We want to build a robotic work table for dental surgeries. Today an assistant spends half the day opening drawers and passing things over. The table should store instruments and consumables, hand them up at the table top when the dentist asks by voice, and take used ones back into a dirty pan. It's a premium product, built to order, about 25 a year. We bend and weld sheet and mill our own parts with two fitters, and I won't pay for injection or casting tools.

It has to fit a spot 1.8 m square, with the work surface no higher than 850 mm and nothing ever raised above 950 mm from the floor. I need at least 3 m² of clean tray area and 3 kg in any drawer. People lean on the top, so allow 300 N anywhere. Instruments weigh up to 0.5 kg, are up to 200 mm long and 25 mm thick, and go down to a 1.6 mm bur. From request to hand should take 8 seconds at most. Used instruments go in the half-size gastronorm pan that surgeries already have (EN 631 GN 1/2, 325 x 265, 55 deep). It runs from an ordinary 230 V socket and is rated at 1,300 W. No single piece that we carry in may weigh over 80 kg.

Staff must be able to open the drawers by hand too, also in a power cut. One drawer holds medicines and stays locked, but a key must still open it without power. Nobody may get a finger near anything that moves fast, and there must be stop buttons within reach. Whatever grips clean instruments must never touch a used one, and what touches instruments at the hand-over must come off for the autoclave.

# The design

**1. What the brief asks of the machine**

The hard cases are 3 m² of trays inside 1.8 m, a 200 mm instrument coming up among people's hands, and 8 s from drawer to hand. The picker carries 0.5 kg, the top takes 300 N, and a drawer takes 3 kg.

**2. Four cabinets round a bay**

- Four cabinets, 730 wide and 367 deep, stand in a cross round a bay 736 square, under a top 1,500 square. In a row they would be 2.92 m long.
- Each holds five drawers, whose liners give about 0.2 m² apiece. Nineteen clean liners give 3.8 m². Three cabinets would leave fourteen and 2.8 m², which is too little.

**3. Drawers that serve both sides**

- The picker can't reach into a closed drawer. From fingertip to top screw the hand is 60 mm tall, and the closest drawers are 68 apart, so it would have no height to lift anything.
- If a motor drew the whole drawer inward, its front would leave a hole to the bay. So box and front move only outward, by hand, 350 mm. Inside the box a shuttle carries the liner 300 mm into the bay, behind the shut front.
- A 265 rpm worm motor with a 36-tooth, module 1 pinion drives a rack: 113 mm × 265 / 60 = 0.5 m/s.
- A two-position bolt locks each box before its shuttle may run. The slides' push-to-open catch needs no power.
- The medicine drawer has a cover above it and a key barrel in the cabinet's side.

**4. The picker**

A fixed column in the middle loses, because a shuttle stops 68 mm from the centre and the turret has a radius of 88. So the turret rides on an X-Y gantry with 500 mm each way. Even after 2 mm of overtravel, the carriage is 24 mm from the cabinets, and the end of the Y servo's shaft 21.

Masses are estimates. Need against rating:

| Axis | Need | Drive gives |
|---|---|---|
| X, 17 kg moving | 2.2 m/s within 500 mm | 240 N peak: 14 m/s², 0.35 m to start and stop |
| Y, 10 kg | the same | 115 N peak: 11.5 m/s², 0.42 m |
| Turn, about 0.24 kg m² | 360°/s | 8.5 N m: there in 0.18 s |
| Lift, 2.7 kg | 26 N | 85 N |
| Shoulder, arm level | 3.9 N m | 10 N m |
| Tilt, load 108 mm out | 0.7 N m; about 1.0 with it in the scoop, some 150 out | 1.1 N m |
| Grip | 4.9 N at rest, 10.3 N with X and Y both at full acceleration, 19 N with a full-speed turn as well | 9 N a side: needs a friction coefficient of 0.57, or 1.06 with the turn |

- X and Y use 15 mm belts and 3:1 heads. The lift uses a 12 x 20 ball screw, and the shoulder a bought 100:1 hollow actuator. Lift, shoulder and tilt have brakes, and the grip's 1 mm screw holds itself.
- The mast sways the carriage with about 30 N m at full acceleration. Over rails 76 apart that is some 400 N on a block, against about 10 kN for size 15.
- Gantry, mast and arm are milled 6061, since each kilogram saved shortens the stroke lost to acceleration.

**5. Through the top, level**

- Held upright, a 200 mm instrument would reach 757 + 200 = 957 mm before its lower end cleared the slot. That breaks the 950 limit. So the wrist folds back and the instrument rises level, side first. Position limits keep everything under 850.
- The slot's soft liner leaves 230 x 64. Arm and hand together are about 57 wide with the jaws fully open.
- The top is 12 mm toughened glass: 1.5 × 1.5 × 0.012 × 2,500 = 67.5 kg, or 67 less the slot. At 15 mm it would weigh 84 kg and break the carrying limit.
- Taken as a disc on its posts, the glass sees about 5 MPa under its own weight and 300 N in the middle. Allowing three times that at the slot's R12 corners gives about 15 MPa, against about 50 for toughened glass. A free corner stands 418 mm outside its two posts: 300 N there puts 125 N m on a line 837 wide, 6 MPa on average.
- The shut slot must bear 300 N as well. Taken as a strip on its two ends, 243 apart, a shutter of 5 mm acrylic, 3.5 under the mat, would see 99 MPa, and acrylic breaks at about 70. Metal there may disturb the foil that senses hands, so the shutter is 6 mm glass-fibre laminate, 4.5 under the mat: 300 × 243 / 4 / (90 × 4.5² / 6) = 60 MPa, or some twice that with the load at its back edge, against about 340. It sags about 6 mm.
- The shutter's ledge is 2 mm of the same laminate and laps it by 7. With 300 N on 50 mm of its lip it sees 300 × 7 / (50 × 2² / 6) = 63 MPa. The glue on the track, 20 wide, sees 300 × 17 / (50 × 20² / 6) + 300 / (50 × 20) = 1.8 MPa, against about 10 for a structural adhesive.
- Eight clear posts carry the glass, and a stainless leg stands under one corner.

**6. Clean and used never meet**

A used instrument is laid on a mat on the shutter that closes the slot. The picker holds a scoop below, the shutter slides back, and the liner's wall sweeps the instrument in. Shutter and track are faced to thickness, so only 0.5 mm is open under the liner and a 1.6 mm bur can't slip through. The scoop is tipped into the pan. The finger pads touch only clean stock and the scoop's handle.

**7. Keeping hands out**

- Clear screens leave 3 mm under the glass and 10 mm at small notches. Pans close the belt ends from below.
- A pulled drawer opens its window to the bay, so it also breaks two guard loops and the picker stands still.
- A capacitive foil round the slot stops picker and shutter while a hand is near. With the shutter open, the five servos are limited to 150 mm/s and 50 N.
- Three stop buttons brake all axes. Torque is removed 0.3 s later.

**8. Power and cables**

Two medical supplies, 48 V 1,000 W and 24 V 300 W, sit in a tray under the base plate, beside the computer that takes spoken requests from microphones in the stop buttons' pods. Flat cables roll along X, Y and the lift. One torsion cable rises through the turret: 180° over about 0.4 m is 450° a metre, and it is rated for 540.

**9. How it is made, at 25 a year**

- Cabinets: DC01 sheet, 1 to 2 mm, with 4 mm S235 slide walls; laser-cut, folded, welded and powdered.
- Shuttles: folded 5052 aluminium.
- Base plate: 10 mm 6061, cut, then milled where rails and cabinets bear.
- Picker: milled from 6061 and anodised, with brass jaws and stainless fingers. The arm is open on one side, so all its bores come from one set-up.
- Gears and racks: C45 or brass, hobbed or cut.
- Liners: ABS drawn over a plug. Each wall leans 3° to release.
- Pads and slot liner: silicone from press moulds. Pods and scoop: printed PA12.
- Posts and screens: laser-cut clear acrylic.
- Shutter, track and ledge: black glass-fibre laminate, milled with the dust drawn off.
- Bought: glass, slides, castors, rails, servos, actuators, locks, supplies and the pan.

**10. Assembly and service**

1. Weld and powder the shells. Fit castors, locks and slides, with shims of 0 to 3 mm behind the slides to take up what welding leaves.
2. Screw feet and X rails to the base plate and hang the tray under it. Add belts, beam and carriage.
3. Lower the turret over its cable, then fit lift, arm and hand.
4. Roll three cabinets over the plate's tongues, shim and screw them, and run in the drawers.
5. Lower the glass, roll in the left cabinet, line up the slot and bond the locating keys.

For service the left cabinet's lowest drawer is taken out to reach two screws; then the cabinet is unplugged and rolls out. Two hatches in the base plate then open the tray from above.

**11. Check against the brief**

- Footprint 1.8 m: met, 1.58 over the front castors' brake pedals.
- Surface 850 mm: met, 757 at the slot's rim.
- Nothing over 950 mm: met, limited to 850.
- Clean trays 3 m²: met, 3.8.
- 3 kg a drawer: the drive has enough force, since its 24 N brings about 5 kg to 0.5 m/s in some 0.1 s; sag of the extended slides is to be tested.
- 300 N on the top: met by calculation, on the glass and on the shutter in the slot.
- 0.5 kg payload: met on X, Y, turn, lift and shoulder. Not shown on tilt: a loaded scoop leaves under a tenth, on estimated masses, so they must be weighed or a stronger motor fitted. The grip can't be relied on in a full-speed turn, so the controller must slow the axes while it carries; pad friction is to be tested.
- Length 200 and thickness 25: met, the slot passes 230 and the pads open 30; handles over 20 mm thick must lie in the lower three drawers, whose windows are higher. A 1.6 mm bur: missed so far. The closed grooves pass only 1.4 and hold it, but the fingertips reach 6 mm below it, so it needs a stand in its drawer. Still to be worked out is how that offers a bur about 20 mm long to pads of 25, and keeps it in place when the drawer is shut hard.
- 8 s: the moves in sequence add up to about 6 s from the top back drawer; to be tested from all drawers, with speech recognition, the power cap and the slower moves under load.
- 230 V, 1,300 W: not shown yet, even with a power cap. At full load the supplies would give out 1,000 + 300 W, with their losses on top. So the controller holds the 48 V supply to 850 W, short peaks aside, at some cost in speed: at 90% efficiency that is (850 + 300) / 0.9 = 1,278 W. Below 88.5% it is missed, and the cap must come down. The draw at the socket, with losses and short peaks, is to be tested.
- 80 kg a piece: met for the glass, 67. Cabinets are estimated at 58 and are to be weighed.
- GN 1/2 pan: met, in the lowest right-hand drawer.
- Consumables: the other lowest drawers have no combs and can store them; which packs the jaws can lift is to be worked out from the buyer's list.
- Medicines: met, by bolt and key, with the shuttle home; missed if power fails while it is in the bay, since the key then frees the box but the tray stays 300 mm back. Other drawers in a power cut: met where the bolt is drawn; missed for a drawer whose bolt was thrown when power failed, which stays locked until it returns. A buffer battery must lift the fingers clear, run the shuttle home and draw the bolt, but leave the medicine drawer's thrown; its size is to be worked out.
- Clean and used apart: met for the pads, which never touch a used instrument; whether drips reach the scoop's handle is to be tested.
- Autoclave: met for pads, mat and liner, which come off and whose silicone stands 134 °C; the scoop's printed PA12 is to be tested over many cycles.
- Guarding and stops: to be tested as a whole.

Weak spots: a loose cabinet tips with four drawers out, so its bolts are thrown before it is unplugged. That can be forgotten, so each cabinet needs a mechanical interlock that lets out only one drawer at a time. One stays open: the slot's near edge is 715 mm from the table's edge, a long reach that seated users must try. If they have to lean, the slot must move nearer to the dentist; where the dentist sits is still to be asked of the buyer.

Open points, none of them in the model that follows:

- Holding up its release: drawer interlock, buffer battery, bur stand, a slot within reach, slower moves under load.

design.py (build123d, millimetres) builds the pieces and their assembly, and ends with product, the parts list, where each made piece names the folder of its shop programs. Its other words: bodies: what moves as one, the first standing still; joins: how the copies of a body hold; joints: a tree, each at 0 in the pose drawn; couples: gears, screws, belts and cables; cables: drawn only; order: each copy with the way it comes from, and how far; show: about six seconds of the product at work; carries: the load of its use; yearly: how many are made in a year; spec: the ratings, loads, sizes and flows of such a product; turn: leaves its place by turning; drives: what moves each axis; tools: tool points with their payload. Part 1 of 5:

FILE: design.py
"""A robotic dental work table. Four drawer cabinets stand round a bay under a glass top;
a picker in the bay takes instruments from the drawers and hands them up through a slot."""

import math
from collections import defaultdict
from functools import cache

from build123d import *


# ---------------------------------------------------------------- top and leg
TOP_W, TOP_T, TOP_Z = 1500, 12, 755
UNDER_TOP = TOP_Z - TOP_T
SLOT_L, SLOT_W, SLOT_R = 236, 70, 2
CUT_OUT_R = TOP_T  # toughened glass takes no tighter corner; the liner's rim covers it
SLOT_LAP, SLOT_WALL, SLOT_RIM, SLOT_FLANGE, SLOT_DRAFT = 1.5, 1.5, 2, (2.5, 2.5), 1  # liner
LEG_AT, LEG_D, LEG_WALL, LEG_FOOT_Z = (-630, -555), 50, 1.5, 26
LEG_PAD_D, LEG_PAD_H, LEG_PAD_RIM, LEG_PAD_THREAD = 64, 22, 5, 17
PLUG_COLLAR, PLUG_SPIGOT, PLUG_D = 3, 17, LEG_D - 2 * LEG_WALL - 0.25  # plugs in the leg's ends
HANDPIECE_AT, PLUG_AT = (351, 326), (480, -450)
POST_T, POST_L, PAD_T, POST_AT = 12, 60, 1.5, (356, 183)  # clear posts that carry the glass
PAD_BEVEL = (6, 1.2)  # lets a cabinet run in under the glass
GLASS_KEY, GLASS_KEY_LEAD, GLASS_KEY_PLAY = (12, POST_L, 8), (3, 15), 0.2  # clear keys beside the posts, which locate the glass
SCREEN_T, SCREEN_Y, SCREEN_GAP, SCREEN_NOTCH = 6, 358, 3, (4, GLASS_KEY[2] + 2)  # clear strips that keep fingers out of the bay

# Laminate shutter under the slot, which bears 300 N, with the black mat that the slot shows, and the clear foil that senses a hand over it
SHUTTER_L, SHUTTER_W, SHUTTER_T, SHUTTER_WELL, SHUTTER_STEM, SHUTTER_TRAVEL = 256, 90, 6, (240, 74, 1.5), 20, 85
TRACK_W, TRACK_T, TRACK_PLAY, LEDGE_T, LEDGE_LAP = 20, 9, 0.3, 2, 7  # track and shutter are faced to thickness, so that no bur passes under the liner
WELL_R, MAT_T, MAT_PLAY = 8, SHUTTER_WELL[2], 0.5
SHUTTER_PIN_Y, SHUTTER_PIN_W, SHUTTER_DRIVE = 420, 6, (32, (-25, 135), 24)
FOIL_T, FOIL_W, FOIL_R, FOIL_TAIL, FOIL_END, FOIL_RANGE = 0.2, 6, 6, 8, (40, 400), 100
DELIVERY_Z = 850

# ---------------------------------------------------------------- cabinet: x across, y from its front, z from the floor
CAB_W, CAB_D, CAB_FRONT, CAB_BOTTOM, CAB_TOP = 730, 367, 735, 100, 718
HALF = CAB_W / 2
FRAME_T, PANEL_T, DRAWER_T, WALL_T, CORNER_GAP = 1.5, 1.2, 1, 4, 0.2
PLINTH_H, TOP_RAIL_H, TOP_RIM, SILL_H, SILL_D = 40, 30, 15, 35, 15
JAMB_W, JAMB_SIDE, JAMB_RETURN, REAR_FLANGE = 20, 20, 15, 25
JAMB_Z0, JAMB_Z1 = CAB_BOTTOM + PLINTH_H, CAB_TOP - TOP_RAIL_H
JAMB_MID, OPENING = (JAMB_Z0 + JAMB_Z1) / 2, HALF - JAMB_W
SIDE_X = HALF - FRAME_T - PANEL_T
SIDE_Y, SIDE_Z = (4, CAB_D - 4), (115, 705)
LID_Z, LID_LAP = CAB_TOP - FRAME_T, 10
HANDLE_D, HANDLE_L, HANDLE_OUT, HANDLE_R, HANDLE_Z, HANDLE_THREAD = 10, 300, 44.5, 15, 671, 10
HANDLE_Y, HANDLE_SINK = (CAB_D / 2 - HANDLE_L / 2, CAB_D / 2 + HANDLE_L / 2), 9
CASTOR_AT = [(s * 347, y) for y in (18, 339) for s in (-1, 1)]
WHEEL_D, WHEEL_W, WHEEL_GAP, HUB_D, TRAIL, CASTOR_H = 75, 12, 18, 54, 22, 90
HOOD_R, HOOD_T, HOOD_ENDS, PEDAL_T, PEDAL_RIBS = 41, 2, (TRAIL, 12), 2.5, (30, 45, 60)  # ends: ahead of and above the axle; ribs: degrees from the top
BOSS_D, BOSS_H, BOSS_SPIGOT = 26, CAB_BOTTOM - CASTOR_H, (14, 3)
DOCK_AT = [(s * 70, 342) for s in (-1, 1)]  # screws into the base plate's tongue
SOCKET_AT, POD_SOCKET_AT = (180, 300), (150, 158)  # round sockets under the plinth
WALL_X, WALL_TOP, WALL_FOOT, WALL_WINDOW = OPENING, 700, (30, 327, 110), ((50, 286), (118, 682))  # slide walls
WALL_TABS, WALL_TAB_L, WALL_TAB_PLAY = (80, 280), 20, 0.2  # locate the walls in the plinth for welding
STRIP_Y, STRIP_TAB, STRIP_SCREW_Y, STRIP_SCREW_Z = 14.5, 11, 8, (124, 20)  # black strips behind the finger gaps

# ---------------------------------------------------------------- drawers, from the top: kind, z of the floor
DRAWERS = [("shallow", 623), ("shallow", 555), ("deep", 451), ("tall", 329), ("deep", 181)]
BOX_H = {"shallow": 60, "deep": 71, "tall": 87}
FRONT_H = {"shallow": 66, "deep": 77, "tall": 95}
FRONT_W, FRONT_D, FRONT_R, FRONT_DROP, FRONT_SEAM, SEAM_W = 686, 10, 5, 3, 27, 1.5
SLIDE_SPACE, SLIDE_FLOAT, SLIDE_T, SLIDE_RISE = 12.7, 0.8, 1, 19  # the slides take 12.7 +0.8/-0
SHIM_T, SHIM_Y, SHIM_H, SHIM_TAB = 1.5, (20, 363), 20, (294, 58)  # each shim is picked from 0 to 3 thick, in steps of 0.5
SLIDE_X, DRAWER_SPACE = WALL_X - SHIM_T, SLIDE_SPACE + SLIDE_FLOAT / 2
BOX_T, BOX_HALF, BOX_Y, BOX_WINDOW = 1.2, SLIDE_X - DRAWER_SPACE, (DRAWER_T, 353), ((-300, 275), (45, 305))
STRIPS = [("narrow", JAMB_MID + STRIP_SCREW_Z[0]), ("narrow", JAMB_MID + STRIP_SCREW_Z[1]), ("wide", JAMB_MID - STRIP_SCREW_Z[0])]
STRIP_H = {"narrow": 22, "wide": 66}
IN_TRAVEL, OUT_TRAVEL, PUSH_TRAVEL = 300, 350, 3
CABINETS = ["front", "right", "back", "left"]
STANDS_OPEN = {"front": (0, 0, 65, 75, 160), "left": (0, 0, 85, 87, 225)}

# Box and front move only outward, by hand. A shuttle in the box carries the liner into the bay, behind the shut front
SHUTTLE_W, SHUTTLE_Y, SHUTTLE_Z, SHUTTLE_T = 596, (12, CAB_D - FRAME_T), (4, 35), 1.5
SHUTTLE_MID = SHUTTLE_W / 2 + SLIDE_SPACE + BOX_T - BOX_HALF
SHUTTLE_X = (SHUTTLE_MID - SHUTTLE_W / 2, SHUTTLE_MID + SHUTTLE_W / 2)
BAY_FRONT_H, BAY_FRONT_FOOT, BAY_FRONT_GAP = {"shallow": 36, "deep": 71, "tall": 87}, 2, 1.5
LINER_HALF, LINER_Y, LINER_DRAFT, LINER_R, LINER_SHEET = SHUTTLE_W / 2 - 4.5, (15, 362.5), 3, 8, 2
LINER_WALL = {"shallow": 1.6, "deep": 1.4, "tall": 1.3}  # the sheet thins as it is drawn
COMB_Y, COMB_T, COMB_H, COMB_ROOT, COMB_PITCH, COMB_NOTCHES = (130, 270), 8, 15, 5, 40, 14  # hold instruments lengthwise

# Three-member, full-extension ball slides: ends, heights of outer and inner member, screws of the outer member
SLIDES = {"Slide": ((13, 363), 36, 20, (32, 343)), "Shuttle slide": ((51, 351), 27, 14, (59, 343))}
SIDE_SPACE = {"Slide": DRAWER_SPACE, "Shuttle slide": SLIDE_SPACE}
COLLAR_Y, COLLAR_L, ACCESS_D, SLIDE_LIP, SLIDE_LUG, SLIDE_PLAY = SLIDES["Shuttle slide"][3], 3, 8.5, 3, 4, 0.1
SHUTTLE_RISE = (SLIDE_RISE, 29.5)  # left, right

# Shuttle drive, in a channel along the box's right side: module 1 rack on the shuttle, self-locking worm gear motor
CARRIER_X, CARRIER_W, CARRIER_Y, CARRIER_Z, CARRIER_T = SHUTTLE_X[1] + SLIDE_SPACE, 35, (5, BOX_Y[1]), (BOX_T, 58), 2
CARRIER_SCREWS, CARRIER_FLOAT, CARRIER_LEADS = [(CARRIER_X + 20, y) for y in (60, 343)], (-1, 1), (CARRIER_X + 28, CARRIER_X + 32)
MODULE, PINION_TEETH, BACKLASH = 1, 36, 0.1
RACK_W, RACK_H, RACK_Z, RACK_Y, RACK_SCREW_Y, RACK_GAPS = 6, 12, 12, (SHUTTLE_Y[0], 340), (30, 322), (-98, 4)
WORM_W, WORM_BOX, WORM_L, WORM_Z, WORM_SHAFT, WORM_SCREWS = 29, (-22, 16), 105, 24, (6, 16), [(-12, 24), (10, 24)]
PINION_X, PINION_Y, PINION_HUB_D, PINION_HUB_L = CARRIER_X + CARRIER_T + WORM_W / 2, 322, 14, 8
SWITCH_Y, SWITCH_SCREW_Z, SWITCH_NOSE, SWITCH_T = 16, 24, (6, 1.7), 6  # sees the rack's end, at home only
PLUG_X, PLUG_Y, PLUG_Z, PLUG_NOSE = (CARRIER_X + 4, CARRIER_X + 34.5), (343, BOX_Y[1]), 40, (26, 8, 8)
PLUG_SCREWS = [(CARRIER_X + x, 347) for x in (9.5, 28.5)]
SOCKET_Y, SOCKET_EAR, SOCKET_SCREWS = (BOX_Y[1] + PUSH_TRAVEL + 0.5, CAB_D - FRAME_T), (339, 5), [(344, 48), (352, 48)]
LOCK_Y, LOCK_RISE, LOCK_SIZE, LOCK_EAR, LOCK_SCREWS = 327, 48, (11.5, 40, 20), (2, 60, 10), [(-25, 0), (25, 0)]  # a lock to each drawer
BOLT_D, BOLT_HOLE, LOCK_THROW = 6, 9, 5  # the bolt's play is half the push that frees the catch
LOCK_COVER_Z, LOCK_COVER_RIM = 527, 15  # shuts the medicine drawer off from the one above
MEDICINE_LEVEL, KEY_BARREL, KEY_BARREL_HOLE = 3, (12, 22), 14  # a key in the cabinet's side opens the medicine drawer without power
KEY_BARREL_Z = DRAWERS[MEDICINE_LEVEL - 1][1] + LOCK_RISE
BIN_SIZE, BIN_RIM, BIN_AT = (325, 265, 55), 12, (-124, 200)  # dirty block: pan EN 631 GN 1/2
SCOOP_SIZE, SCOOP_WALL, SCOOP_LEAN, SCOOP_R, SCOOP_AT = (236, 74, 50), 1.5, 30, 8, (162, 185)  # takes used instruments to the bin
SCOOP_GRIP, SCOOP_WEB, SCOOP_FLANGE = (36, 12.6), 4, (10, 2)  # its handle, whose flanges take a pad between them
POD_Z, POD_SIZE, POD_WALL, POD_SCREWS = 580, (80, 150, 52), 4, [(-33, 0), (33, 0)]  # stop and voice pods
POD_STOP_Z, POD_RESET_Z, POD_MIC_Z, POD_LEAD_Y = 42, -2, -42, -22
POD_Y, MAINS_Y = 95, 180  # from the front; the pod over the mains switch stands further back, clear of the dentist's knee
MAINS_Z, MAINS_SIZE, MAINS_SCREWS, MAINS_CORDS = 330, (70, 110, 45), [(-25, 0), (25, 0)], (-15, 15)  # mains switch under a pod
POD_ON = {"front": (1, MAINS_Y), "right": (1, POD_Y), "left": (-1, POD_Y)}  # side, y
MAINS_ON, MEDICINE_IN, SHUTTER_IN, BIN_IN = "front", "back", "back", "right drawer 5"

# Drawer board in the plinth: sockets as (x, y) on the board
BOARD_T, STANDOFF_H = 1.6, 6
DRAWER_BOARD, DRAWER_BOARD_AT, BUS_SOCKET = (150, 120), (240, 205), (-30, 52)
DRAWER_SOCKETS, LOCK_SOCKETS = ([(x, -36 + 18 * k) for k in range(len(DRAWERS))] for x in (55, -65))

# ---------------------------------------------------------------- bay: all of it
BASE_HALF, BASE_T, BASE_CORNER, TONGUE_HALF, TONGUE_OUT = 366, 10, 14, 200, 420
BASE_Z, SEAT_DEPTH, SEAT_SPARE = CAB_BOTTOM, 1.5, 2
FEET_AT = [(x, y) for y in (-300, 300) for x in (-170, 170)]
HATCH_X, HATCH_Y, HATCH_R, HATCH_LAP, HATCH_T = 237, (22, 222), 8, (16, 8), 1.5  # two hatches open the electrics tray from the bay
HATCH_SCREWS = [(s * (HATCH_X + HATCH_LAP[0] / 2), y) for s in (-1, 1) for y in (55, 165)]
GASKET_T, GASKET_GAP = 0.8, 0.6
GUARD_X, GUARD_Y, GUARD_Z, GUARD_LIP, GUARD_SCREW_X = (243, 364), (-190, 50), 56, 16, (262, 345)
XY_TRAVEL = 500
PARK = -XY_TRAVEL / 2

# Size 15 profile rails: M4 at 60, blocks with M4 on a square of 26
RAIL_W, RAIL_H, RAIL_PITCH, RAIL_BORE = 15, 12.5, 60, 5.3
BLOCK_W, BLOCK_L, BLOCK_TOP, X_BLOCK_TOP, BLOCK_HOLES = 34, 57, 24, 28, 26
X_RAIL_Y, X_RAIL_L, X_RAIL_Z, X_BLOCK_X, Y_RAIL_X, Z_RAIL_L = 240, 680, BASE_Z - SEAT_DEPTH, 29.5, 38, 470

# Past each end of the stroke a striker runs 2 free, then 15 into a buffer on a screwed block
STOP_W, STOP_T, STOP_H, STRIKER_H, STOP_SCREW, BUFFER_T, OVERTRAVEL, X_STOP_Y = 38, 16, 16, 23, 13.5, 20, 2, 202
STOP_AT, XY_RANGE = XY_TRAVEL / 2 + OVERTRAVEL + BUFFER_T + STOP_T, (-OVERTRAVEL, XY_TRAVEL + OVERTRAVEL)

# HTD 5M belts, 15 wide, on 20-tooth pulleys; 3:1 planetary heads with flange 60: pilot 50, circle 70, shaft 14
PULLEY_TIP, PULLEY_W, PULLEY_FLANGE, PULLEY_HUB, BELT_BACK, BELT_W, BELT_LEAD, IDLER_HALF = 30.7, 20, 36, (28, 8), 34, 15, 100, 11.5
BELT_PITCH, BELT_GROOVE = 5, (3.2, 2.2)
SERVO_W, SERVO_PILOT, SERVO_PCD, SERVO_SHAFT, SERVO_EAR, SERVO_HEAD_L = 60, 50, 70, (14, 40), 7, 58
SERVO_KEY, TURN_KEY, KEY_PLAY = (5, 9.3, 28), (2, 5, 9), 0.2  # DIN 6885 keys: width, the keyway's reach from the axis, length
X_SERVO_L, Y_SERVO_L = 155, 140
X_PULLEY_X, X_PLATE_T, X_EAR_SCREWS, X_IDLER_SCREWS, X_IDLER_DROP = 330, 10, (-65, -42), (38, 60), 17
Y_PULLEY_Y, Y_IDLER_Y, Y_PLATE_T, BEAM_END_SCREWS = 328, -330, 8, (280, 291)
BEAM_W, BEAM_L, BEAM_T, BEAM_WINDOW, BEAM_TAIL = 110, 594, 16, (48, (60, 175)), (55, 63, 8.5)
BEAM_Z = X_RAIL_Z + X_BLOCK_TOP
Y_BELT_X = -BEAM_W / 2 - Y_PLATE_T - IDLER_HALF
CLAMP_SIZE, CLAMP_SCREWS, JAW_T, X_CLAMP_BORE, Y_CLAMP_BORE = (60, 34, 15), (30, 24), 6, 8, 7
X_BELT_Z = BEAM_Z - CLAMP_SIZE[2] - BELT_BACK / 2
CARRIAGE_HALF, CARRIAGE_W, CARRIAGE_T, STRIKER_BORE = 92, 120, 10, 6.5
CARRIAGE_Z = BEAM_Z + BEAM_T + BLOCK_TOP

# X, Y and lift are crossed by pairs of self-supporting flat cables 2 thick, one for power and one for signals, which roll at a
# radius of 16 or more between screwed end blocks. Blocks: length, width, height, screws
CABLE_ENDS = {"X cable end": (40, 54, 15, [(0, -22), (0, 22)]), "Y cable end": (20, 23, 12, [(-5, 0), (5, 0)]),
              "Z cable end": (24, 12, 23, [(-6, 0), (6, 0)]), "Splitter": (40, 36, 16, [(0, -13), (0, 13)]),
              "Trunk socket": (40, 23, 12, [(-14, 0), (14, 0)])}
FLAT_T, FLAT_PAIR, TRUNK_D, X_CABLE_D, SERVO_LEAD_D = 2, 5, 8, 10, 6.5
X_LOOP_AT, X_LOOP_LEADS = (-25, -332), (-8.5, 8.5)
Y_LOOP_AT, Y_LEAD_X, TRUNK_WAY = (78.5, -46), 62.5, (48, -50, 10)  # the trunk's slot in the carriage: length, angle, width
TROUGH_X, TROUGH_Y, TROUGH_Z, TROUGH_T, TROUGH_LIP, TROUGH_SCREWS = (BEAM_W / 2, 94), (-BEAM_L / 2, 262), 2, 1.5, 7.5, [(y, 11.5) for y in (-180, 0, 180)]
Z_LOOP_X, Z_LOOP_FIXED, SPLITTER_Z = (-2, 45), 250, 430

# The trunk is a torsion cable with a plug at each end: body and nose (diameter, length), and the ways that pass it
TRUNK_PLUG, TRUNK_NOSE, TRUNK_PASS, TRUNK_BORE = (15, 30), (10, 8), 17, 20
TRUNK_SOCKETS, TRUNK_SOCKET_X, TRUNK_SOCKET_Z, TRUNK_PASS_X = ("Trunk socket", "Splitter"), 76, 2, 38

# Turret on a crossed roller ring 35 x 95 x 15; x points along the arm
RING_BORE, RING_OD, RING_H, RING_SPLIT, RING_INNER_PCD, RING_OUTER_PCD = 35, 95, 15, 64, 45, 83
RING_Z = CARRIAGE_Z + CARRIAGE_T
RING_TEETH, TURN_TEETH, RING_GEAR_H, RING_GEAR_PCD, RING_GEAR_BORE = 114, 19, 10, 103.5, RING_OD + 0.04
TURN_X = -MODULE * (RING_TEETH + TURN_TEETH) / 2
TURRET_D, TURRET_T, TURRET_BOSS, TURRET_SPIGOT = 176, 10, (60, 1), 2
TURRET_Z = RING_Z + RING_H + TURRET_BOSS[1] + TURRET_T
SMALL_W, SMALL_PILOT, SMALL_PCD, SMALL_SHAFT = 40, 30, 46, (8, 25)  # servo flange 40
HEAD_W, HEAD_L, HEAD_PILOT, HEAD_PCD, TURN_SERVO_L, LIFT_SERVO_L = 42, 45, 26, 34, 140, 130
MAST_X, MAST_W, MAST_TOP, MAST_WEB, MAST_WALL, MAST_END, MAST_SCREW = (-11, 14), 60, 678, 8, 5, 20, (0, 24)
CAP_T = 8

# Lift: ball screw 12 x 20; its belt and the tilt belt are 3MGT on 22-tooth pulleys, tensioned by their motors, which sit in slots
LIFT_TRAVEL, LIFT_Z, SCREW_D, SCREW_LEAD, LIFT_BUFFER, STOP_RING_T = 400, TURRET_Z + 41, 12, 20, (33, 0), 3
LIFT_MOTOR_AT, SCREW_AT, TENSION, LIFT_OVERTRAVEL = (-20, -52), (23.5, -52), (-1, 2), 3
FOOT_X, FOOT_Y, FOOT_H, FOOT_POCKET, FOOT_SCREWS = (-53, 44), (-78, -30.5), 28, (32, 15), [(-46, -38), (-46, -64), (34, -72)]
FOOT_HEAD_SLOT = (7.5, 20)
KEEPER_AT, KEEPER_T, SCREW_JOURNAL = 13.5, 0.8, 8.005
SMALL_TIP, SMALL_BACK, SMALL_BELT_W, SMALL_FLANGE, SMALL_PULLEY_W = 20.2, 23, 6, 25, 9
NUT_D, NUT_Z, NUT_FLANGE, NUT_HOLES = 24, (-6, 28), (42, 28, 8), 16.5
LIFT_X, LIFT_Y, LIFT_H, LIFT_RIB, EAR_Z = (MAST_X[1] + BLOCK_TOP, 52), (-24, MAST_W / 2), 22, (78, 8), 2
CHEEK_T, CHEEK_D, CHEEK_SCREWS = 8, 72, [(60, -12), (60, 12), (71, 0)]

# Arm: origin on the shoulder's axis, y = 0 midway across arm and hand
SHOULDER_AT, ARM_L, SHOULDER_RANGE, TILT_RANGE = (84, -4, 54), 290, (-45, 90), (-105, 105)
ACT_D, ACT_L, ACT_SPIGOT, ACT_PCD, ACT_OUT_D, ACT_OUT_PILOT, ACT_OUT_PCD, ACT_BORE = 70, 60, 50, 60, 44, 22, 32, 14
ARM_Y, ARM_FLOOR, ARM_WALL, ARM_HUB_R, ARM_R, ARM_TAPER, COVER_T = (-3, 25.5), 4, 3, 28, 17, 90, 1.5
TILT_X, ARM_PILLARS, ARM_LEAD_HOLE, WRIST_BOSS_Y, TILT_BELT_Y = 62, (-23, 33, 258), 94, 8, 13.5
GEARMOTOR_D, GEARMOTOR_L, GEARMOTOR_SHAFT, GEARMOTOR_BOSS, GEARMOTOR_PCD, GEARMOTOR_FLANGE, GEARMOTOR_LEAD = 28, 88, (6, 20), 12, 34, 4, 20
PILLAR_D, ARM_CORNER_R = 8, 4.2
WRIST_BORE, WRIST_TIP, WRIST_JOURNAL, WRIST_SEAT, WRIST_BEARING_HOLE, LEAD_GROMMET = 6.6, 9.98, 10.01, 11.98, 19.02, 8.5
ARM_BOARD, ARM_BOARD_X, ARM_BOARD_Y, ARM_BOARD_HOLE = (148, 24), 174, 4, 47
ARM_SOCKETS = {"tilt": -62, "bus": -33, "grip": 58.5, "camera": 70}  # on the centre line, well inside the belt's teeth

# Hand: origin on the wrist's axis
HAND_X, HAND_Y, HAND_Z, HAND_WALL = (22, 68), (-28, 26), (-12, 11), 3
ROOT_X, ROOT_Y, ROOT_WALL_Y, GEAR_WALL_Y, HAND_COVER_T = -12, -4, -14, (19, 22), 1
HAND_SCREWS = [(-9, -20), (15, -9), (65, 22.5)]
GRIP_MOTOR_X, GRIP_MODULE, GRIP_TEETH, GRIP_GEAR_W, GRIP_MOTOR_PCD = 33, 0.5, 32, 3, 12
GRIP_SHAFT_D, GRIP_FLAT, GRIP_GEAR_PLAY = 3, 0.3, 0.02
GRIP_SCREW_X, GUIDE_X, GUIDE_Z, GRIP_MID = GRIP_MOTOR_X + GRIP_MODULE * GRIP_TEETH, 58.5, 5, -3
GRIP_STROKE, GRIP_OPEN, GRIP_LEAD = 30, 20, 1
JAW_W, JAW_SLEEVE, JAW_NUT_D, TOOL_X, TOOL_Z = 6, 20, 6.5, 100, -40
FINGER_T, FINGER_H, FINGER_SCREWS = 2.5, 16, (71.5, 77.5)
PAD_L, PAD_H, PAD_GROOVE, PAD_STUD = 25, 12, (120, 0.8), (3, 4, 7)  # groove: angle, depth; studs: neck, head, place
PAD_PROUD = 0.5  # the pads meet before the jaws do; their grooves close on anything over 1.4 across
WRIST_HOLE, GRIP_MOTOR_HOLE, GRIP_BEARING_HOLE, GUIDE_D = 12.02, 6.1, 7.02, 5
GUIDE_HOLE, JAW_BORE = 4.98, 5.03
CAMERA_AT, CAMERA_DIP, CAMERA_LEAD, CAMERA_GROMMET = (38, GRIP_MID), 20, (12, -19.5), 6

# Tray under the base plate, and what stands in it: centre, size
TRAY_X, TRAY_Y, TRAY_Z, TRAY_T, TRAY_LIP = 240, 250, 35, 1.5, 20
TRAY_FLOOR = TRAY_Z + TRAY_T
TRAY_SCREWS = [(x, s * (TRAY_Y + 11)) for x in (-200, 0, 200) for s in (-1, 1)]
UNITS = {"Supply 48 V": [((-137, -168), (180, 100, 41))], "Supply 24 V": [((-152, -70), (150, 80, 38))],
         "Servo drive": [((172, -72), (110, 76, 34)), ((172, 107), (110, 76, 34))],
         "Safety relay": [((172, -168), (110, 100, 23))], "Computer": [((-172, 90), (110, 100, 42))]}
UNIT_EAR = 5
INLET_X, INLET_Z, INLET_SIZE, INLET_SCREW, EARTH_AT, BOND_AT = 66, 60, (28, 22, 40), 20, (60, -160), (66, -10)
WALL_HOLE_Z, GROMMET_HOLE, X_GROMMET_HOLE = 62, 12, 14
WALL_HOLES = {"trunk": (X_LOOP_AT[0] + X_LOOP_LEADS[0], -TRAY_Y), "y motor": (X_LOOP_AT[0] + X_LOOP_LEADS[1], -TRAY_Y), "front pod": (1, -TRAY_Y),
              "front": (30, -TRAY_Y), "back": (-24, TRAY_Y), "shutter": (4, TRAY_Y), "right pod": (33, TRAY_Y), "right": (TRAY_X, 215), "left": (-TRAY_X, 215),
              "left pod": (-TRAY_X, 232)}
X_CABLE_HOLE = (TRAY_X, -90)
MAIN_BOARD, MAIN_BOARD_AT = (210, 160), (0, 110)
MAIN_BOARD_HOLES = [(x, y) for x in (-100, 100) for y in (-75, 75)] + [(14, -52), (-36, 50), (-32, -57), (58, 30), (-87, 20)]
MAIN_SOCKETS = {"24 V": (-84, -70), "48 V": (-62, -70), "trunk": (WALL_HOLES["trunk"][0], -70), "front pod": (1, -70), "front": (30, -70), "relay": (58, -70),
                "guards": (47, -52), "x drive": (84, -70), "y drive": (84, 25), "left": (-82, 70), "left pod": (-53, 70), "back": (-24, 70), "shutter": (4, 70),
                "right pod": (33, 70), "right": (62, 70), "computer": (-97, 25)}

# Fasteners: clearance hole, counterbore, pitch, by thread size
CLEAR = {2: 2.4, 2.5: 2.9, 3: 3.4, 4: 4.5, 5: 5.5, 6: 6.6, 10: 11}
COUNTERBORE = {3: (6.5, 3.5), 4: (8, 4.5), 5: (10, 5.5)}
PITCH = {2: 0.4, 2.5: 0.45, 3: 0.5, 4: 0.7, 5: 0.8, 6: 1, 10: 1.5}
LEAD_IN, CLINCH_HOLE, LUG_T, TOOTHED_T, THIN_NUT_H = 0.5, 4.2, 0.8, 0.5, 5

# Ball bearings: bore, inner ring, outside, width; pressed seats are M7
BEARINGS = {"608": (8, 12.5, 22, 7), "688": (8, 10.6, 16, 5), "6800": (10, 12.9, 19, 5), "683": (3, 4.3, 7, 3)}
SEAT = {number: round(sizes[2] - 0.01, 2) for number, sizes in BEARINGS.items()}

X, Y, Z = Vector(1, 0, 0), Vector(0, 1, 0), Vector(0, 0, 1)
BASE = (Align.CENTER, Align.CENTER, Align.MIN)
CUT = Mode.SUBTRACT


# ================================================================ features
def at(origin, way, x_way=None):
    """A place whose z points along way."""
    return Plane(origin, x_dir=x_way, z_dir=way).location


def both(size):
    return (-size, size)


def circle_of(pcd, count, start=0, centre=(0, 0)):
    turns = [math.radians(start + 360 * k / count) for k in range(count)]
    return [(centre[0] + pcd / 2 * math.cos(a), centre[1] + pcd / 2 * math.sin(a)) for a in turns]


def square_of(u, v=None, centre=(0, 0)):
    return [(centre[0] + a, centre[1] + b) for a in both(u / 2) for b in both((v or u) / 2)]


def on_x(x, spots):
    return [(x, y, z) for y, z in spots]


def on_y(y, spots):
    return [(x, y, z) for x, z in spots]


def on_z(z, spots):
    return [(x, y, z) for x, y in spots]


def block(x, y, z, r=0, along=Z, mode=Mode.ADD):
    """A rectangle extruded along an axis, with corners of radius r."""
    plane, u, v, w = {0: (Plane.YZ, y, z, x), 1: (Plane.ZX, z, x, y), 2: (Plane.XY, x, y, z)}[tuple(along).index(1)]
    with BuildSketch(plane.offset(min(w))) as outline:
        with Locations((sum(u) / 2, sum(v) / 2)):
            size = abs(u[1] - u[0]), abs(v[1] - v[0])
            RectangleRounded(*size, r) if r else Rectangle(*size)
    extrude(outline.sketch, abs(w[1] - w[0]), mode=mode)


def boss(spots, way, d, length, mode=Mode.ADD):
    with Locations(*[at(spot, way) for spot in spots]):
        Cylinder(d / 2, length, align=BASE, mode=mode)


def drill(spots, way, d, depth, bore=None, sink=0):
    """Holes, with a counterbore (diameter, depth) or a 90 degree countersink of that diameter."""
    with Locations(*[at(spot, way) for spot in spots]):
        Cylinder(d / 2, depth, align=BASE, mode=CUT)
        if bore:
            Cylinder(bore[0] / 2, bore[1], align=BASE, mode=CUT)
        if sink:
            Cone(sink / 2, d / 2, (sink - d) / 2, align=BASE, mode=CUT)


def slots(plane, spots, span, width, depth):
    """Slots whose centres run along the plane's x, from span[0] to span[1] about each spot."""
    with BuildSketch(plane) as outline:
        with Locations(*[(u + sum(span) / 2, v) for u, v in spots]):
            SlotCenterToCenter(abs(span[1] - span[0]), width)
    extrude(outline.sketch, depth, mode=CUT)


def seat(spot, way, d, depth):
    """A bore with a lead-in."""
    drill([spot], way, d, depth, sink=d + 2 * LEAD_IN)


def turned(profile):
    """(radius, z) corners revolved about z."""
    with BuildSketch(Plane.XZ) as section:
        Polygon(*profile, align=None)
    revolve(section.sketch, Axis.Z)


def flange(a, b, out, up, leg, t, lap=0, r=None):
    """A right-angle bend on the sheet edge a to b (outer face), of outer radius r or else 2 t, and its leg, which laps past both ends."""
    a, b, r = Vector(a), Vector(b), r or 2 * t
    plane = Plane(a, x_dir=out, z_dir=out.cross(up))
    way, length = (b - a).normalized(), (b - a).length
    with BuildSketch(plane) as bend:
        with Locations((0, r)):
            Circle(r)
            Circle(r - t, mode=CUT)
        Rectangle(r, r, align=Align.MIN, mode=Mode.INTERSECT)
    extrude(bend.sketch, length, dir=way)
    with BuildSketch(Plane(a - way * lap, x_dir=out, z_dir=plane.z_dir)) as straight:
        with Locations((r - t, r)):
            Rectangle(t, leg - r, align=Align.MIN)
    extrude(straight.sketch, length + 2 * lap, dir=way)


def panel(plane, u, v, t, u_legs=(0, 0), v_legs=(0, 0), v_r=None):
    """A sheet with its outer face on the plane, u by v over its flanges; four flanges close their corners."""
    v_r = v_r or 2 * t
    u0, u1 = (end - s * 2 * t * bool(leg) for end, s, leg in zip(u, both(1), u_legs))
    v0, v1 = (end - s * v_r * bool(leg) for end, s, leg in zip(v, both(1), v_legs))
    with BuildSketch(plane) as flat:
        with Locations((u0, v0)):
            Rectangle(u1 - u0, v1 - v0, align=Align.MIN)
    extrude(flat.sketch, t)
    closed, spot = all(u_legs + v_legs), lambda p, q: plane.from_local_coords((p, q, 0))
    for s, edge, leg in zip(both(1), (u0, u1), u_legs):
        if leg:
            flange(spot(edge, v0), spot(edge, v1), plane.x_dir * s, plane.z_dir, leg, t, closed * (v_r - t - CORNER_GAP))
    for s, edge, leg in zip(both(1), (v0, v1), v_legs):
        if leg:
            flange(spot(u0, edge), spot(u1, edge), plane.y_dir * s, plane.z_dir, leg, t, closed * 2 * t, v_r)


def gear_outline(module, teeth, plane=Plane.XY):
    """Involute teeth of 20 degrees, one of them on +x."""
    pitch_r = module * teeth / 2
    base_r, tip_r, root_r = pitch_r * math.cos(math.radians(20)), pitch_r + module, pitch_r - 1.25 * module
    involute = lambda r: math.tan(math.acos(base_r / max(r, base_r))) - math.acos(base_r / max(r, base_r))
    half = lambda r: (math.pi / 2 - BACKLASH) * module / (2 * pitch_r) + involute(pitch_r) - involute(r)
    spot = lambda r, a: (r * math.cos(a), r * math.sin(a))
    step, foot_r = 2 * math.pi / teeth, max(base_r, root_r)
    edges = []
    for a in (k * step for k in range(teeth)):
        for s in both(1):
            edges.append(Edge.make_three_point_arc(*[spot(r, a + s * half(r)) for r in (foot_r, pitch_r, tip_r)]))
            if foot_r > root_r:
                edges.append(Edge.make_line(spot(root_r, a + s * half(root_r)), spot(foot_r, a + s * half(foot_r))))
        edges.append(Edge.make_three_point_arc(*[spot(tip_r, a + s * half(tip_r)) for s in (-1, 0, 1)]))
        edges.append(Edge.make_three_point_arc(*[spot(root_r, b) for b in (a + half(root_r), a + step / 2, a + step - half(root_r))]))
    return plane * Face(Wire(edges))


def tapped(spots, way, d, depth, male=False):
    return [{"male": male, "d": d, "pitch": PITCH[d], "from": list(spot), "to": list(Vector(spot) + way * depth)} for spot in spots]


def facing(origin, way, x_way=X):
    return Plane(origin, x_dir=x_way, z_dir=way)


# ================================================================ top and leg
def make_glass_top():
    with BuildPart() as p:
        block(both(TOP_W / 2), both(TOP_W / 2), (0, TOP_T), r=2)
        block(both(SLOT_L / 2 - SLOT_LAP), both(SLOT_W / 2 - SLOT_LAP), (0, TOP_T), r=CUT_OUT_R, mode=CUT)
    return p.part


def make_slot_liner():
    """A soft grommet in the glass, which pulls out for the autoclave. Its rim dams what is spilled; nothing that is handed up touches it."""
    (lap, t), inset, top = SLOT_FLANGE, SLOT_LAP + SLOT_WALL, TOP_T + SLOT_RIM
    with BuildPart() as p:
        block(both(SLOT_L / 2), both(SLOT_W / 2), (TOP_T, top), r=SLOT_R)
        block(both(SLOT_L / 2 - SLOT_LAP), both(SLOT_W / 2 - SLOT_LAP), (0, TOP_T), r=CUT_OUT_R)
        block(both(SLOT_L / 2 + lap), both(SLOT_W / 2 + lap), (-t, 0), r=SLOT_R + lap)
        with BuildSketch(facing((0, 0, top), -Z)):
            RectangleRounded(SLOT_L - 2 * inset, SLOT_W - 2 * inset, CUT_OUT_R - SLOT_WALL)
        extrude(amount=top + t, taper=-SLOT_DRAFT, mode=CUT)
    return p.part


def make_shutter(t=SHUTTER_T, well=True):
    """Shuts the slot against hands and dropped things, and its well holds the drip mat. Its stem reaches over the back cabinet."""
    (length, width, depth), half, stem, end = SHUTTER_WELL, SHUTTER_L / 2, SHUTTER_STEM / 2, SHUTTER_PIN_Y + SHUTTER_STEM / 2
    side = [(half, -SHUTTER_W / 2), (half, SHUTTER_W / 2), (stem, SHUTTER_W / 2), (stem, end)]
    with BuildPart() as p:
        with BuildSketch() as outline:
            Polygon(*side, *[(-x, y) for x, y in reversed(side)], align=None)
            fillet(outline.vertices(), 4)
        extrude(amount=t)
        if well:
            block(both(length / 2), both(width / 2), (t - depth, t), r=WELL_R, mode=CUT)
        with BuildSketch():
            with Locations((0, SHUTTER_PIN_Y)):
                SlotCenterToCenter(SHUTTER_PIN_W, SHUTTER_PIN_W + 0.3)
        extrude(amount=t, mode=CUT)
    return p.part


def make_drip_mat():
    """Lies flush in the shutter's well, and lifts out through the slot for the autoclave."""
    length, width, _ = SHUTTER_WELL
    with BuildPart() as p:
        block(both(length / 2 - MAT_PLAY), both(width / 2 - MAT_PLAY), (0, MAT_T), r=WELL_R - MAT_PLAY)
    return p.part


def make_shutter_frame(t, lap):
    """A U round the shutter, open to the back; it laps the shutter's edges by that much."""
    half, front, back = SHUTTER_L / 2, -SHUTTER_W / 2, SHUTTER_W / 2 + SHUTTER_TRAVEL + 5
    with BuildPart() as p:
        block(both(half + TRACK_W), (front - TRACK_W, back), (-t, 0), r=3)
        block(both(half + TRACK_PLAY - lap), (front + lap, back + 10), (-t, 0), r=3, mode=CUT)
    return p.part


def make_shutter_track():
    return make_shutter_frame(TRACK_T, 0)


def make_shutter_ledge():
    return make_shutter_frame(LEDGE_T, LEDGE_LAP)


def make_presence_foil():
    """A clear electrode round the slot, with its electronics at the end of its tail."""
    (x, y), half_l, half_w = FOIL_END, SLOT_L / 2 + SLOT_FLANGE[0] + 1, SLOT_W / 2 + SLOT_FLANGE[0] + 1
    with BuildPart() as p:
        block(both(half_l + FOIL_W), both(half_w + FOIL_W), (-FOIL_T, 0), r=FOIL_R + FOIL_W)
        block((x - FOIL_TAIL / 2, x + FOIL_TAIL / 2), (0, y), (-FOIL_T, 0))
        block(both(half_l), both(half_w), (-FOIL_T, 0), r=FOIL_R, mode=CUT)
        block((x - 6, x + 6), (y - 8, y + 8), (-3, 0), r=2)
    return p.part


SHUTTER_DRIVE_SCREWS = [(x, y) for x in both(11) for y in (SHUTTER_DRIVE[1][0] + 10, SHUTTER_DRIVE[1][1] - 10)]


def make_shutter_drive():
    """Hangs under the lid by its face z = 0; the origin is on its pin, with the shutter shut."""
    w, y, h = SHUTTER_DRIVE
    with BuildPart() as p:
        block(both(w / 2), y, (-h, 0), r=2, along=Y)
        block(both(6.1), (-10, SHUTTER_TRAVEL + 10), (-10, 0), mode=CUT)
        drill(on_z(0, SHUTTER_DRIVE_SCREWS), -Z, 3, 7)
    return p.part


LID_UNDER = LID_Z - PANEL_T


def make_shutter_pin():
    """The actuator's slider, with a flat tongue that reaches through the lid."""
    with BuildPart() as p:
        block(both(6), both(10), (-9.9, -0.5))
        with BuildSketch(Plane.XY.offset(-0.5)):
            SlotCenterToCenter(SHUTTER_PIN_W, SHUTTER_PIN_W)
        extrude(amount=UNDER_TOP - TRACK_T + SHUTTER_T - LID_UNDER + 0.5)
        chamfer(p.faces().sort_by(Axis.Z)[-1].edges(), 1)
    return p.part


def make_glass_post():
    """Stands on the top frame's rim, over its web."""
    with BuildPart() as p:
        block(both(POST_T / 2), both(POST_L / 2), (0, UNDER_TOP - PAD_T - CAB_TOP), r=1, along=X)
    return p.part


def make_glass_pad():
    """Glides under the glass as its cabinet is rolled out or in."""
    half, (run, drop) = POST_L / 2 - 1, PAD_BEVEL
    end = [(half, 0), (half, PAD_T - drop), (half - run, PAD_T)]
    with BuildPart() as p:
        with BuildSketch(Plane.YZ):
            Polygon(*end, *[(-y, z) for y, z in reversed(end)], align=None)
        extrude(amount=POST_T / 2 - 1, both=True)
    return p.part


def make_glass_key():
    """Bonded under the glass once the slot is lined up with the picker. Its face x = 0 bears on a post's outer side, and leads it in."""
    (w, length, h), (lead, run) = GLASS_KEY, GLASS_KEY_LEAD
    end = [(w, length / 2), (lead, length / 2), (0, length / 2 - run)]
    with BuildPart() as p:
        with BuildSketch():
            Polygon(*end, *[(x, -y) for x, y in reversed(end)], align=None)
        extrude(amount=-h)
    return p.part


def make_finger_screen():
    """The notch in its middle passes the shutter's stem, those at its ends the glass keys."""
    (w, depth), top = SCREEN_NOTCH, UNDER_TOP - CAB_TOP
    with BuildPart() as p:
        block(both(HALF), (0, SCREEN_T), (0, top - SCREEN_GAP), r=2, along=Y)
        block(both(SHUTTER_STEM / 2 + 1), (0, SCREEN_T), (top - TRACK_T - 1, top), r=1, along=Y, mode=CUT)
        for s in both(1):
            block((s * (HALF - w), s * (HALF + w)), (0, SCREEN_T), (top - depth, top), r=1, along=Y, mode=CUT)
    return p.part


LEG_L = UNDER_TOP - LEG_PAD_H - 2 * PLUG_COLLAR - LEG_FOOT_Z


def make_leg_tube():
    with BuildPart() as p:
        with BuildSketch():
            Circle(LEG_D / 2)
            Circle(LEG_D / 2 - LEG_WALL, mode=CUT)
        extrude(amount=LEG_L)
    return p.part


def make_leg_plug():
    r, length = PLUG_D / 2, PLUG_COLLAR + PLUG_SPIGOT
    with BuildPart() as p:
        turned([(0, 0), (LEG_D / 2, 0), (LEG_D / 2, PLUG_COLLAR), (r, PLUG_COLLAR), (r, length - 1), (r - 1, length), (0, length)])
        drill([(0, 0, 0)], Z, 10, length)
    return p.part


def make_leg_pad():
    """Its face z = 0 is bonded to the glass."""
    with BuildPart() as p:
        turned([(0, 0), (LEG_PAD_D / 2, 0), (LEG_PAD_D / 2, LEG_PAD_RIM), (LEG_D / 2, LEG_PAD_H), (0, LEG_PAD_H)])
        drill([(0, 0, LEG_PAD_H)], -Z, 10, LEG_PAD_THREAD)
    return p.part


def make_levelling_foot():
    with BuildPart() as p:
        turned([(0, 0), (25, 0), (25, 5), (9, 11), (5, 11), (5, BASE_Z - 1), (0, BASE_Z - 1)])
    return p.part


def make_handpiece():
    with BuildPart() as p:
        turned([(0, 0), (3, 0), (6, 25), (7, 100), (10, 110), (10, 150), (8, 153), (8, 160), (10, 163), (10, 215), (8, 220), (0, 220)])
    return p.part


# ================================================================ cabinet shell
def board_holes(size, centre=(0, 0)):
    return square_of(size[0] - 10, size[1] - 10, centre)


def make_pod_plinth():
    """Its second socket serves the cabinet's pod or the shutter's drive."""
    with BuildPart() as p:
        panel(Plane.XY, both(HALF), (0, CAB_D), FRAME_T, (PLINTH_H, PLINTH_H), (PLINTH_H, PLINTH_H))
        drill(on_z(0, CASTOR_AT), Z, BOSS_SPIGOT[0] + 0.2, FRAME_T)
        drill(on_z(0, DOCK_AT), Z, CLEAR[6], FRAME_T)
        drill(on_z(0, [SOCKET_AT, POD_SOCKET_AT]), Z, 16.2, FRAME_T)
        drill(on_z(0, board_holes(DRAWER_BOARD, DRAWER_BOARD_AT)), Z, CLINCH_HOLE, FRAME_T)
        with BuildSketch():
            with Locations(*[(x, y) for x in both(WALL_X + WALL_T / 2) for y in WALL_TABS]):
                Rectangle(WALL_T + 2 * WALL_TAB_PLAY, WALL_TAB_L + 2 * WALL_TAB_PLAY)
        extrude(amount=FRAME_T, mode=CUT)
    return p.part


def make_castor_boss():
    r, spigot, length = BOSS_D / 2, BOSS_SPIGOT[0] / 2, BOSS_H + BOSS_SPIGOT[1]
    with BuildPart() as p:
        turned([(0, 0), (r - 1, 0), (r, 1), (r, BOSS_H), (spigot, BOSS_H), (spigot, length - LEAD_IN), (spigot - LEAD_IN, length), (0, length)])
        drill([(0, 0, 0)], Z, 10, length)
    return p.part


def make_top_frame():
    with BuildPart() as p:
        panel(facing((0, 0, 0), -Z), both(HALF), (-CAB_D, 0), FRAME_T, (TOP_RAIL_H, TOP_RAIL_H), (TOP_RAIL_H, TOP_RAIL_H))
        block(both(HALF - TOP_RIM), (TOP_RIM, CAB_D - TOP_RIM), (-FRAME_T, 0), r=2, mode=CUT)
    return p.part


def on_back_lid(x, y):
    """A spot measured from the table's middle, as the back cabinet sees it."""
    return (-x, CAB_FRONT - y)


def make_lid(shutter=False):
    edge = TOP_RIM - LID_LAP
    with BuildPart() as p:
        block(both(HALF - edge), (edge, CAB_D - edge), (-PANEL_T, 0), r=2)
        if shutter:
            slots(facing((*on_back_lid(0, SHUTTER_PIN_Y), 0), -Z, -Y), [(0, 0)], (0, SHUTTER_TRAVEL), 2 * SHUTTER_PIN_W + 1, PANEL_T)
            drill(on_z(0, [on_back_lid(x, SHUTTER_PIN_Y + y) for x, y in SHUTTER_DRIVE_SCREWS]), -Z, CLEAR[3], PANEL_T)
            drill([(*on_back_lid(*FOIL_END), 0)], -Z, LEAD_GROMMET, PANEL_T)
    return p.part


def make_shutter_lid():
    return make_lid(shutter=True)

def make_corner_post():
    """The right-hand post, from its inner edge; turned end for end it is the left one."""
    with BuildPart() as p:
        panel(facing((0, 0, 0), Y), (0, JAMB_W), both((JAMB_Z1 - JAMB_Z0) / 2), FRAME_T, (JAMB_RETURN, JAMB_SIDE))
        drill(on_x(0, [(STRIP_SCREW_Y, s * z) for z in STRIP_SCREW_Z for s in both(1)]), X, CLINCH_HOLE, FRAME_T)
    return p.part


def make_sill():
    with BuildPart() as p:
        panel(facing((0, 0, 0), Y), both(OPENING), (-SILL_H, 0), FRAME_T, v_legs=(SILL_D, 0))
    return p.part


def make_side_panel(pod_y=None, mains=False, keyed=False):
    """x across its thickness, y from the cabinet's middle."""
    with BuildPart() as p:
        block(both(PANEL_T / 2), [y - CAB_D / 2 for y in SIDE_Y], SIDE_Z, r=2, along=X)
        drill(on_x(-PANEL_T, [(y - CAB_D / 2, HANDLE_Z) for y in HANDLE_Y]), X, HANDLE_D + 1, 2 * PANEL_T)
        if pod_y:
            drill(on_x(-PANEL_T, [(pod_y - CAB_D / 2 + y, POD_Z + z) for y, z in POD_SCREWS]), X, CLEAR[3], 2 * PANEL_T)
            drill([(-PANEL_T, pod_y - CAB_D / 2 + POD_LEAD_Y, POD_Z + POD_STOP_Z)], X, LEAD_GROMMET, 2 * PANEL_T)
        if mains:
            drill(on_x(-PANEL_T, [(MAINS_Y - CAB_D / 2 + y, MAINS_Z + z) for y, z in MAINS_SCREWS]), X, CLEAR[3], 2 * PANEL_T)
        if keyed:
            drill([(-PANEL_T, LOCK_Y - CAB_D / 2, KEY_BARREL_Z)], X, KEY_BARREL_HOLE, 2 * PANEL_T)
    return p.part


def make_pod_side_panel():
    return make_side_panel(POD_Y)


def make_mains_side_panel():
    return make_side_panel(MAINS_Y, mains=True)


def make_key_side_panel():
    return make_side_panel(keyed=True)


def bay_outline(kind, plane, grow=0):
    """A bay front's outline: it covers the shuttle and its slides, with an ear where the right slide stands higher."""
    x0, x1, top = SHUTTLE_X[0] - SLIDE_SPACE, SHUTTLE_X[1] + SLIDE_SPACE, BAY_FRONT_H[kind]
    ear = SHUTTLE_RISE[1] + SLIDES["Shuttle slide"][1] / 2
    with BuildSketch(plane) as outline:
        for left, high in [(x0, top)] + [(SHUTTLE_X[1] - 2, ear)] * (ear > top):
            with Locations((left - grow, BAY_FRONT_FOOT - grow)):
                Rectangle(x1 - left + 2 * grow, high - BAY_FRONT_FOOT + 2 * grow, align=Align.MIN)
        fillet(outline.vertices(), 1)
    return outline.sketch


def make_rear_panel():
    """The bay's wall, with a window for each shuttle."""
    with BuildPart() as p:
        panel(facing((0, 0, 0), -Y), both(HALF), (JAMB_Z0, JAMB_Z1), FRAME_T, (REAR_FLANGE, REAR_FLANGE))
        for kind, floor in DRAWERS:
            extrude(bay_outline(kind, facing((0, 0, floor), -Y), BAY_FRONT_GAP), FRAME_T, mode=CUT)
    return p.part


WALL_SCREWS = [(y, SLIDE_RISE) for y in SLIDES["Slide"][3]]
LOCK_SPOTS = [(LOCK_Y + y, LOCK_RISE + z) for y, z in LOCK_SCREWS]


def make_slide_wall(hand):
    """Carries slides and handle, the right one the sockets, the left one the locks; leads pass its window. Its inner face is x = 0."""
    y0, y1, z0, out = JAMB_RETURN, CAB_D - FRAME_T, CAB_BOTTOM + FRAME_T, X if hand == "right" else -X
    foot0, foot1, knee = WALL_FOOT
    on_each_level = lambda spots: on_x(0, [(y, floor + z) for _, floor in DRAWERS for y, z in spots])
    with BuildPart() as p:
        with BuildSketch(Plane.YZ):
            Polygon((foot0, z0), (foot1, z0), (foot1, knee), (y1, knee), (y1, WALL_TOP), (y0, WALL_TOP), (y0, knee), (foot0, knee), align=None)
        extrude(amount=WALL_T, dir=out)
        for y in WALL_TABS:
            block((0, out.X * WALL_T), (y - WALL_TAB_L / 2, y + WALL_TAB_L / 2), (CAB_BOTTOM, z0))
        block(both(WALL_T), *WALL_WINDOW, r=10, along=X, mode=CUT)
        drill(on_each_level(WALL_SCREWS), out, 4, WALL_T)
        drill(on_x(0, [(y, HANDLE_Z) for y in HANDLE_Y]), out, CLEAR[4], WALL_T, sink=HANDLE_SINK)
        drill(on_each_level(SOCKET_SCREWS if hand == "right" else LOCK_SPOTS), out, 3, WALL_T)
        if hand == "left":
            drill([(0, LOCK_Y, KEY_BARREL_Z)], out, KEY_BARREL_HOLE, WALL_T)
    return p.part


def make_slide_shim():
    """Lies behind a slide and its socket or lock, so that these move with it; z = 0 is the drawer's floor."""
    (y0, y1), (tab_y, top), low, high = SHIM_Y, SHIM_TAB, SLIDE_RISE - SHIM_H / 2, SLIDE_RISE + SHIM_H / 2
    with BuildPart() as p:
        with BuildSketch(Plane.YZ) as outline:
            Polygon((y0, low), (y1, low), (y1, top), (tab_y, top), (tab_y, high), (y0, high), align=None)
            fillet(outline.vertices(), 2)
        extrude(amount=SHIM_T / 2, both=True)
        drill(on_x(-SHIM_T, WALL_SCREWS), X, CLEAR[4], 2 * SHIM_T)
        drill(on_x(-SHIM_T, sorted({*SOCKET_SCREWS, *LOCK_SPOTS})), X, CLEAR[3], 2 * SHIM_T)
        drill([(-SHIM_T, LOCK_Y, LOCK_RISE)], X, KEY_BARREL_HOLE, 2 * SHIM_T)
    return p.part


def make_medicine_cover():
    with BuildPart() as p:
        panel(Plane.XY, both(WALL_X), (JAMB_RETURN, CAB_D - FRAME_T), DRAWER_T, (LOCK_COVER_RIM,) * 2, (LOCK_COVER_RIM,) * 2)
    return p.part


def make_handle():
    with BuildPart() as p:
        with BuildLine() as path:
            FilletPolyline((0, -HANDLE_L / 2), (HANDLE_OUT, -HANDLE_L / 2), (HANDLE_OUT, HANDLE_L / 2), (0, HANDLE_L / 2), radius=HANDLE_R)
        with BuildSketch(facing((0, -HANDLE_L / 2, 0), X, Y)):
            Circle(HANDLE_D / 2)
        sweep(path=path.line)
        drill(on_x(0, [(y, 0) for y in both(HANDLE_L / 2)]), X, 4, HANDLE_THREAD)
    return p.part


def make_shadow_strip(kind):
    with BuildPart() as p:
        panel(facing((0, STRIP_Y, 0), -Y), both(OPENING), both(STRIP_H[kind] / 2), DRAWER_T, (STRIP_TAB, STRIP_TAB))
        drill([(-OPENING, STRIP_SCREW_Y, 0)], X, CLEAR[3], 2 * OPENING)
    return p.part


# Twin-wheel castor with an M10 x 14 stem: origin on the floor under the stem, wheels trailing to -y
AXLE = Vector(0, -TRAIL, WHEEL_D / 2)


def make_castor_stem():
    with BuildPart() as p:
        turned([(0, 60), (5, 60), (5, CASTOR_H - 3), (8, CASTOR_H - 3), (8, CASTOR_H), (5, CASTOR_H), (5, CASTOR_H + 14), (0, CASTOR_H + 14)])
    return p.part


def make_castor_body():
    """Its hood covers both wheels."""
    half, (ahead, above) = WHEEL_GAP / 2 + WHEEL_W - 1, HOOD_ENDS
    with BuildPart() as p:
        boss([AXLE - X * half], X, 2 * HOOD_R, 2 * half)
        fillet(p.edges().filter_by(GeomType.CIRCLE), HOOD_T - 0.5)
        for s in both(1):
            drill([AXLE + X * s * (WHEEL_GAP / 2 - 0.5)], X * s, 2 * (HOOD_R - HOOD_T), half)
        block(both(half), (-WHEEL_D, AXLE.Y + ahead), (AXLE.Z + above, CASTOR_H), mode=Mode.INTERSECT)
        boss([AXLE - X * (WHEEL_GAP / 2 - 0.5)], X, WHEEL_D - 4, WHEEL_GAP - 1)
        boss([(0, 0, 45)], Z, WHEEL_GAP - 1, CASTOR_H - 48)
        boss([(0, 0, WHEEL_D - 1)], Z, 24, CASTOR_H - WHEEL_D - 2)
        drill([(0, 0, CASTOR_H - 3)], -Z, 10.1, CASTOR_H - 62)
        drill([AXLE - X * WHEEL_GAP], X, 8.1, 2 * WHEEL_GAP)
    return p.part


def make_castor_hub():
    r, a, b = HUB_D / 2, WHEEL_GAP / 2, WHEEL_GAP / 2 + WHEEL_W
    half = [(4, a), (r, a), (r, b), (r - 4, b + 1.5), (0, b + 2)]
    with BuildPart() as p:
        turned([(x, -z) for x, z in reversed(half)] + half)
    return p.part


def make_castor_tyre():
    with BuildPart() as p:
        Cylinder(WHEEL_D / 2, WHEEL_W)
        fillet(p.edges().filter_by(GeomType.CIRCLE), 3)
        Cylinder(HUB_D / 2, WHEEL_W, mode=CUT)
    return p.part


def make_castor_brake():
    """A ribbed pedal on the hood, about the axle."""
    r, w, low = HOOD_R + PEDAL_T, WHEEL_GAP / 2 + 3, HOOD_ENDS[1]
    with BuildPart() as p:
        boss([(-w, 0, 0)], X, 2 * r, 2 * w)
        block(both(w), (-60, -8), (low, 60), mode=Mode.INTERSECT)
        block(both(w), (-r - 7, -HOOD_R + 4), (low, low + 4), r=3)
        boss([Vector(-w, 0, r - 0.5).rotate(Axis.X, angle) for angle in PEDAL_RIBS], X, 3, 2 * w)
        boss([(-w, 0, 0)], X, 2 * HOOD_R, 2 * w, mode=CUT)
    return p.part


# ================================================================ drawers
def collars(rise):
    return [(y, rise) for y in COLLAR_Y]


def make_drawer_box(kind):
    """Open at the back, where the shuttle leaves it."""
    h = BOX_H[kind]
    with BuildPart() as p:
        panel(Plane.XY, both(BOX_HALF), BOX_Y, BOX_T, (h, h), (min(h, FRONT_H[kind] - FRONT_DROP - FRONT_R), 0))
        block(*BOX_WINDOW, (0, BOX_T), r=20, mode=CUT)  # under the shuttle
        drill(on_x(-BOX_HALF, collars(SLIDE_RISE)), X, CLEAR[4], 2 * BOX_HALF)
        slots(Plane.XY, CARRIER_SCREWS, CARRIER_FLOAT, CLEAR[3], BOX_T)  # the drive channel finds its place on the shuttle's slides
        drill([(-BOX_HALF, LOCK_Y, LOCK_RISE)], X, BOLT_HOLE, BOX_T)  # takes the lock's bolt
    return p.part


def make_drawer_front(kind):
    h = FRONT_H[kind]
    with BuildPart() as p:
        panel(facing((0, 0, 0), Y), both(FRONT_W / 2), (-h, 0), DRAWER_T, (FRONT_D, FRONT_D), (FRONT_D, FRONT_D), FRONT_R)
        if kind == "tall":
            with BuildSketch(Plane.XZ):
                with Locations((0, h - FRONT_SEAM)):
                    SlotOverall(FRONT_W - 16, SEAM_W)  # stops short of the end bends
            extrude(amount=-DRAWER_T, mode=CUT)
    return p.part


LINER_Z = SHUTTLE_Z[0] + SHUTTLE_T


def liner_height(kind):
    return BAY_FRONT_H[kind] - 1 - LINER_Z


def liner_body(kind, inset, top):
    """The drafted tub, inset from the liner's outside and run up to top."""
    h, lean = liner_height(kind), math.tan(math.radians(LINER_DRAFT))
    shrink = (h - inset) * lean + inset
    with BuildPart(mode=Mode.PRIVATE) as tub:
        with BuildSketch(Plane.XY.offset(inset)):
            with Locations((0, sum(LINER_Y) / 2)):
                RectangleRounded(2 * (LINER_HALF - shrink), LINER_Y[1] - LINER_Y[0] - 2 * shrink, LINER_R + 4 - inset)
        extrude(amount=top - inset, taper=-LINER_DRAFT)
        fillet(tub.faces().sort_by(Axis.Z)[0].edges(), LINER_R - inset)
    return tub.part


def make_liner(kind):
    h = liner_height(kind)
    with BuildPart() as p:
        add(liner_body(kind, 0, h))
        add(liner_body(kind, LINER_WALL[kind], h + 1), mode=CUT)
    return p.part
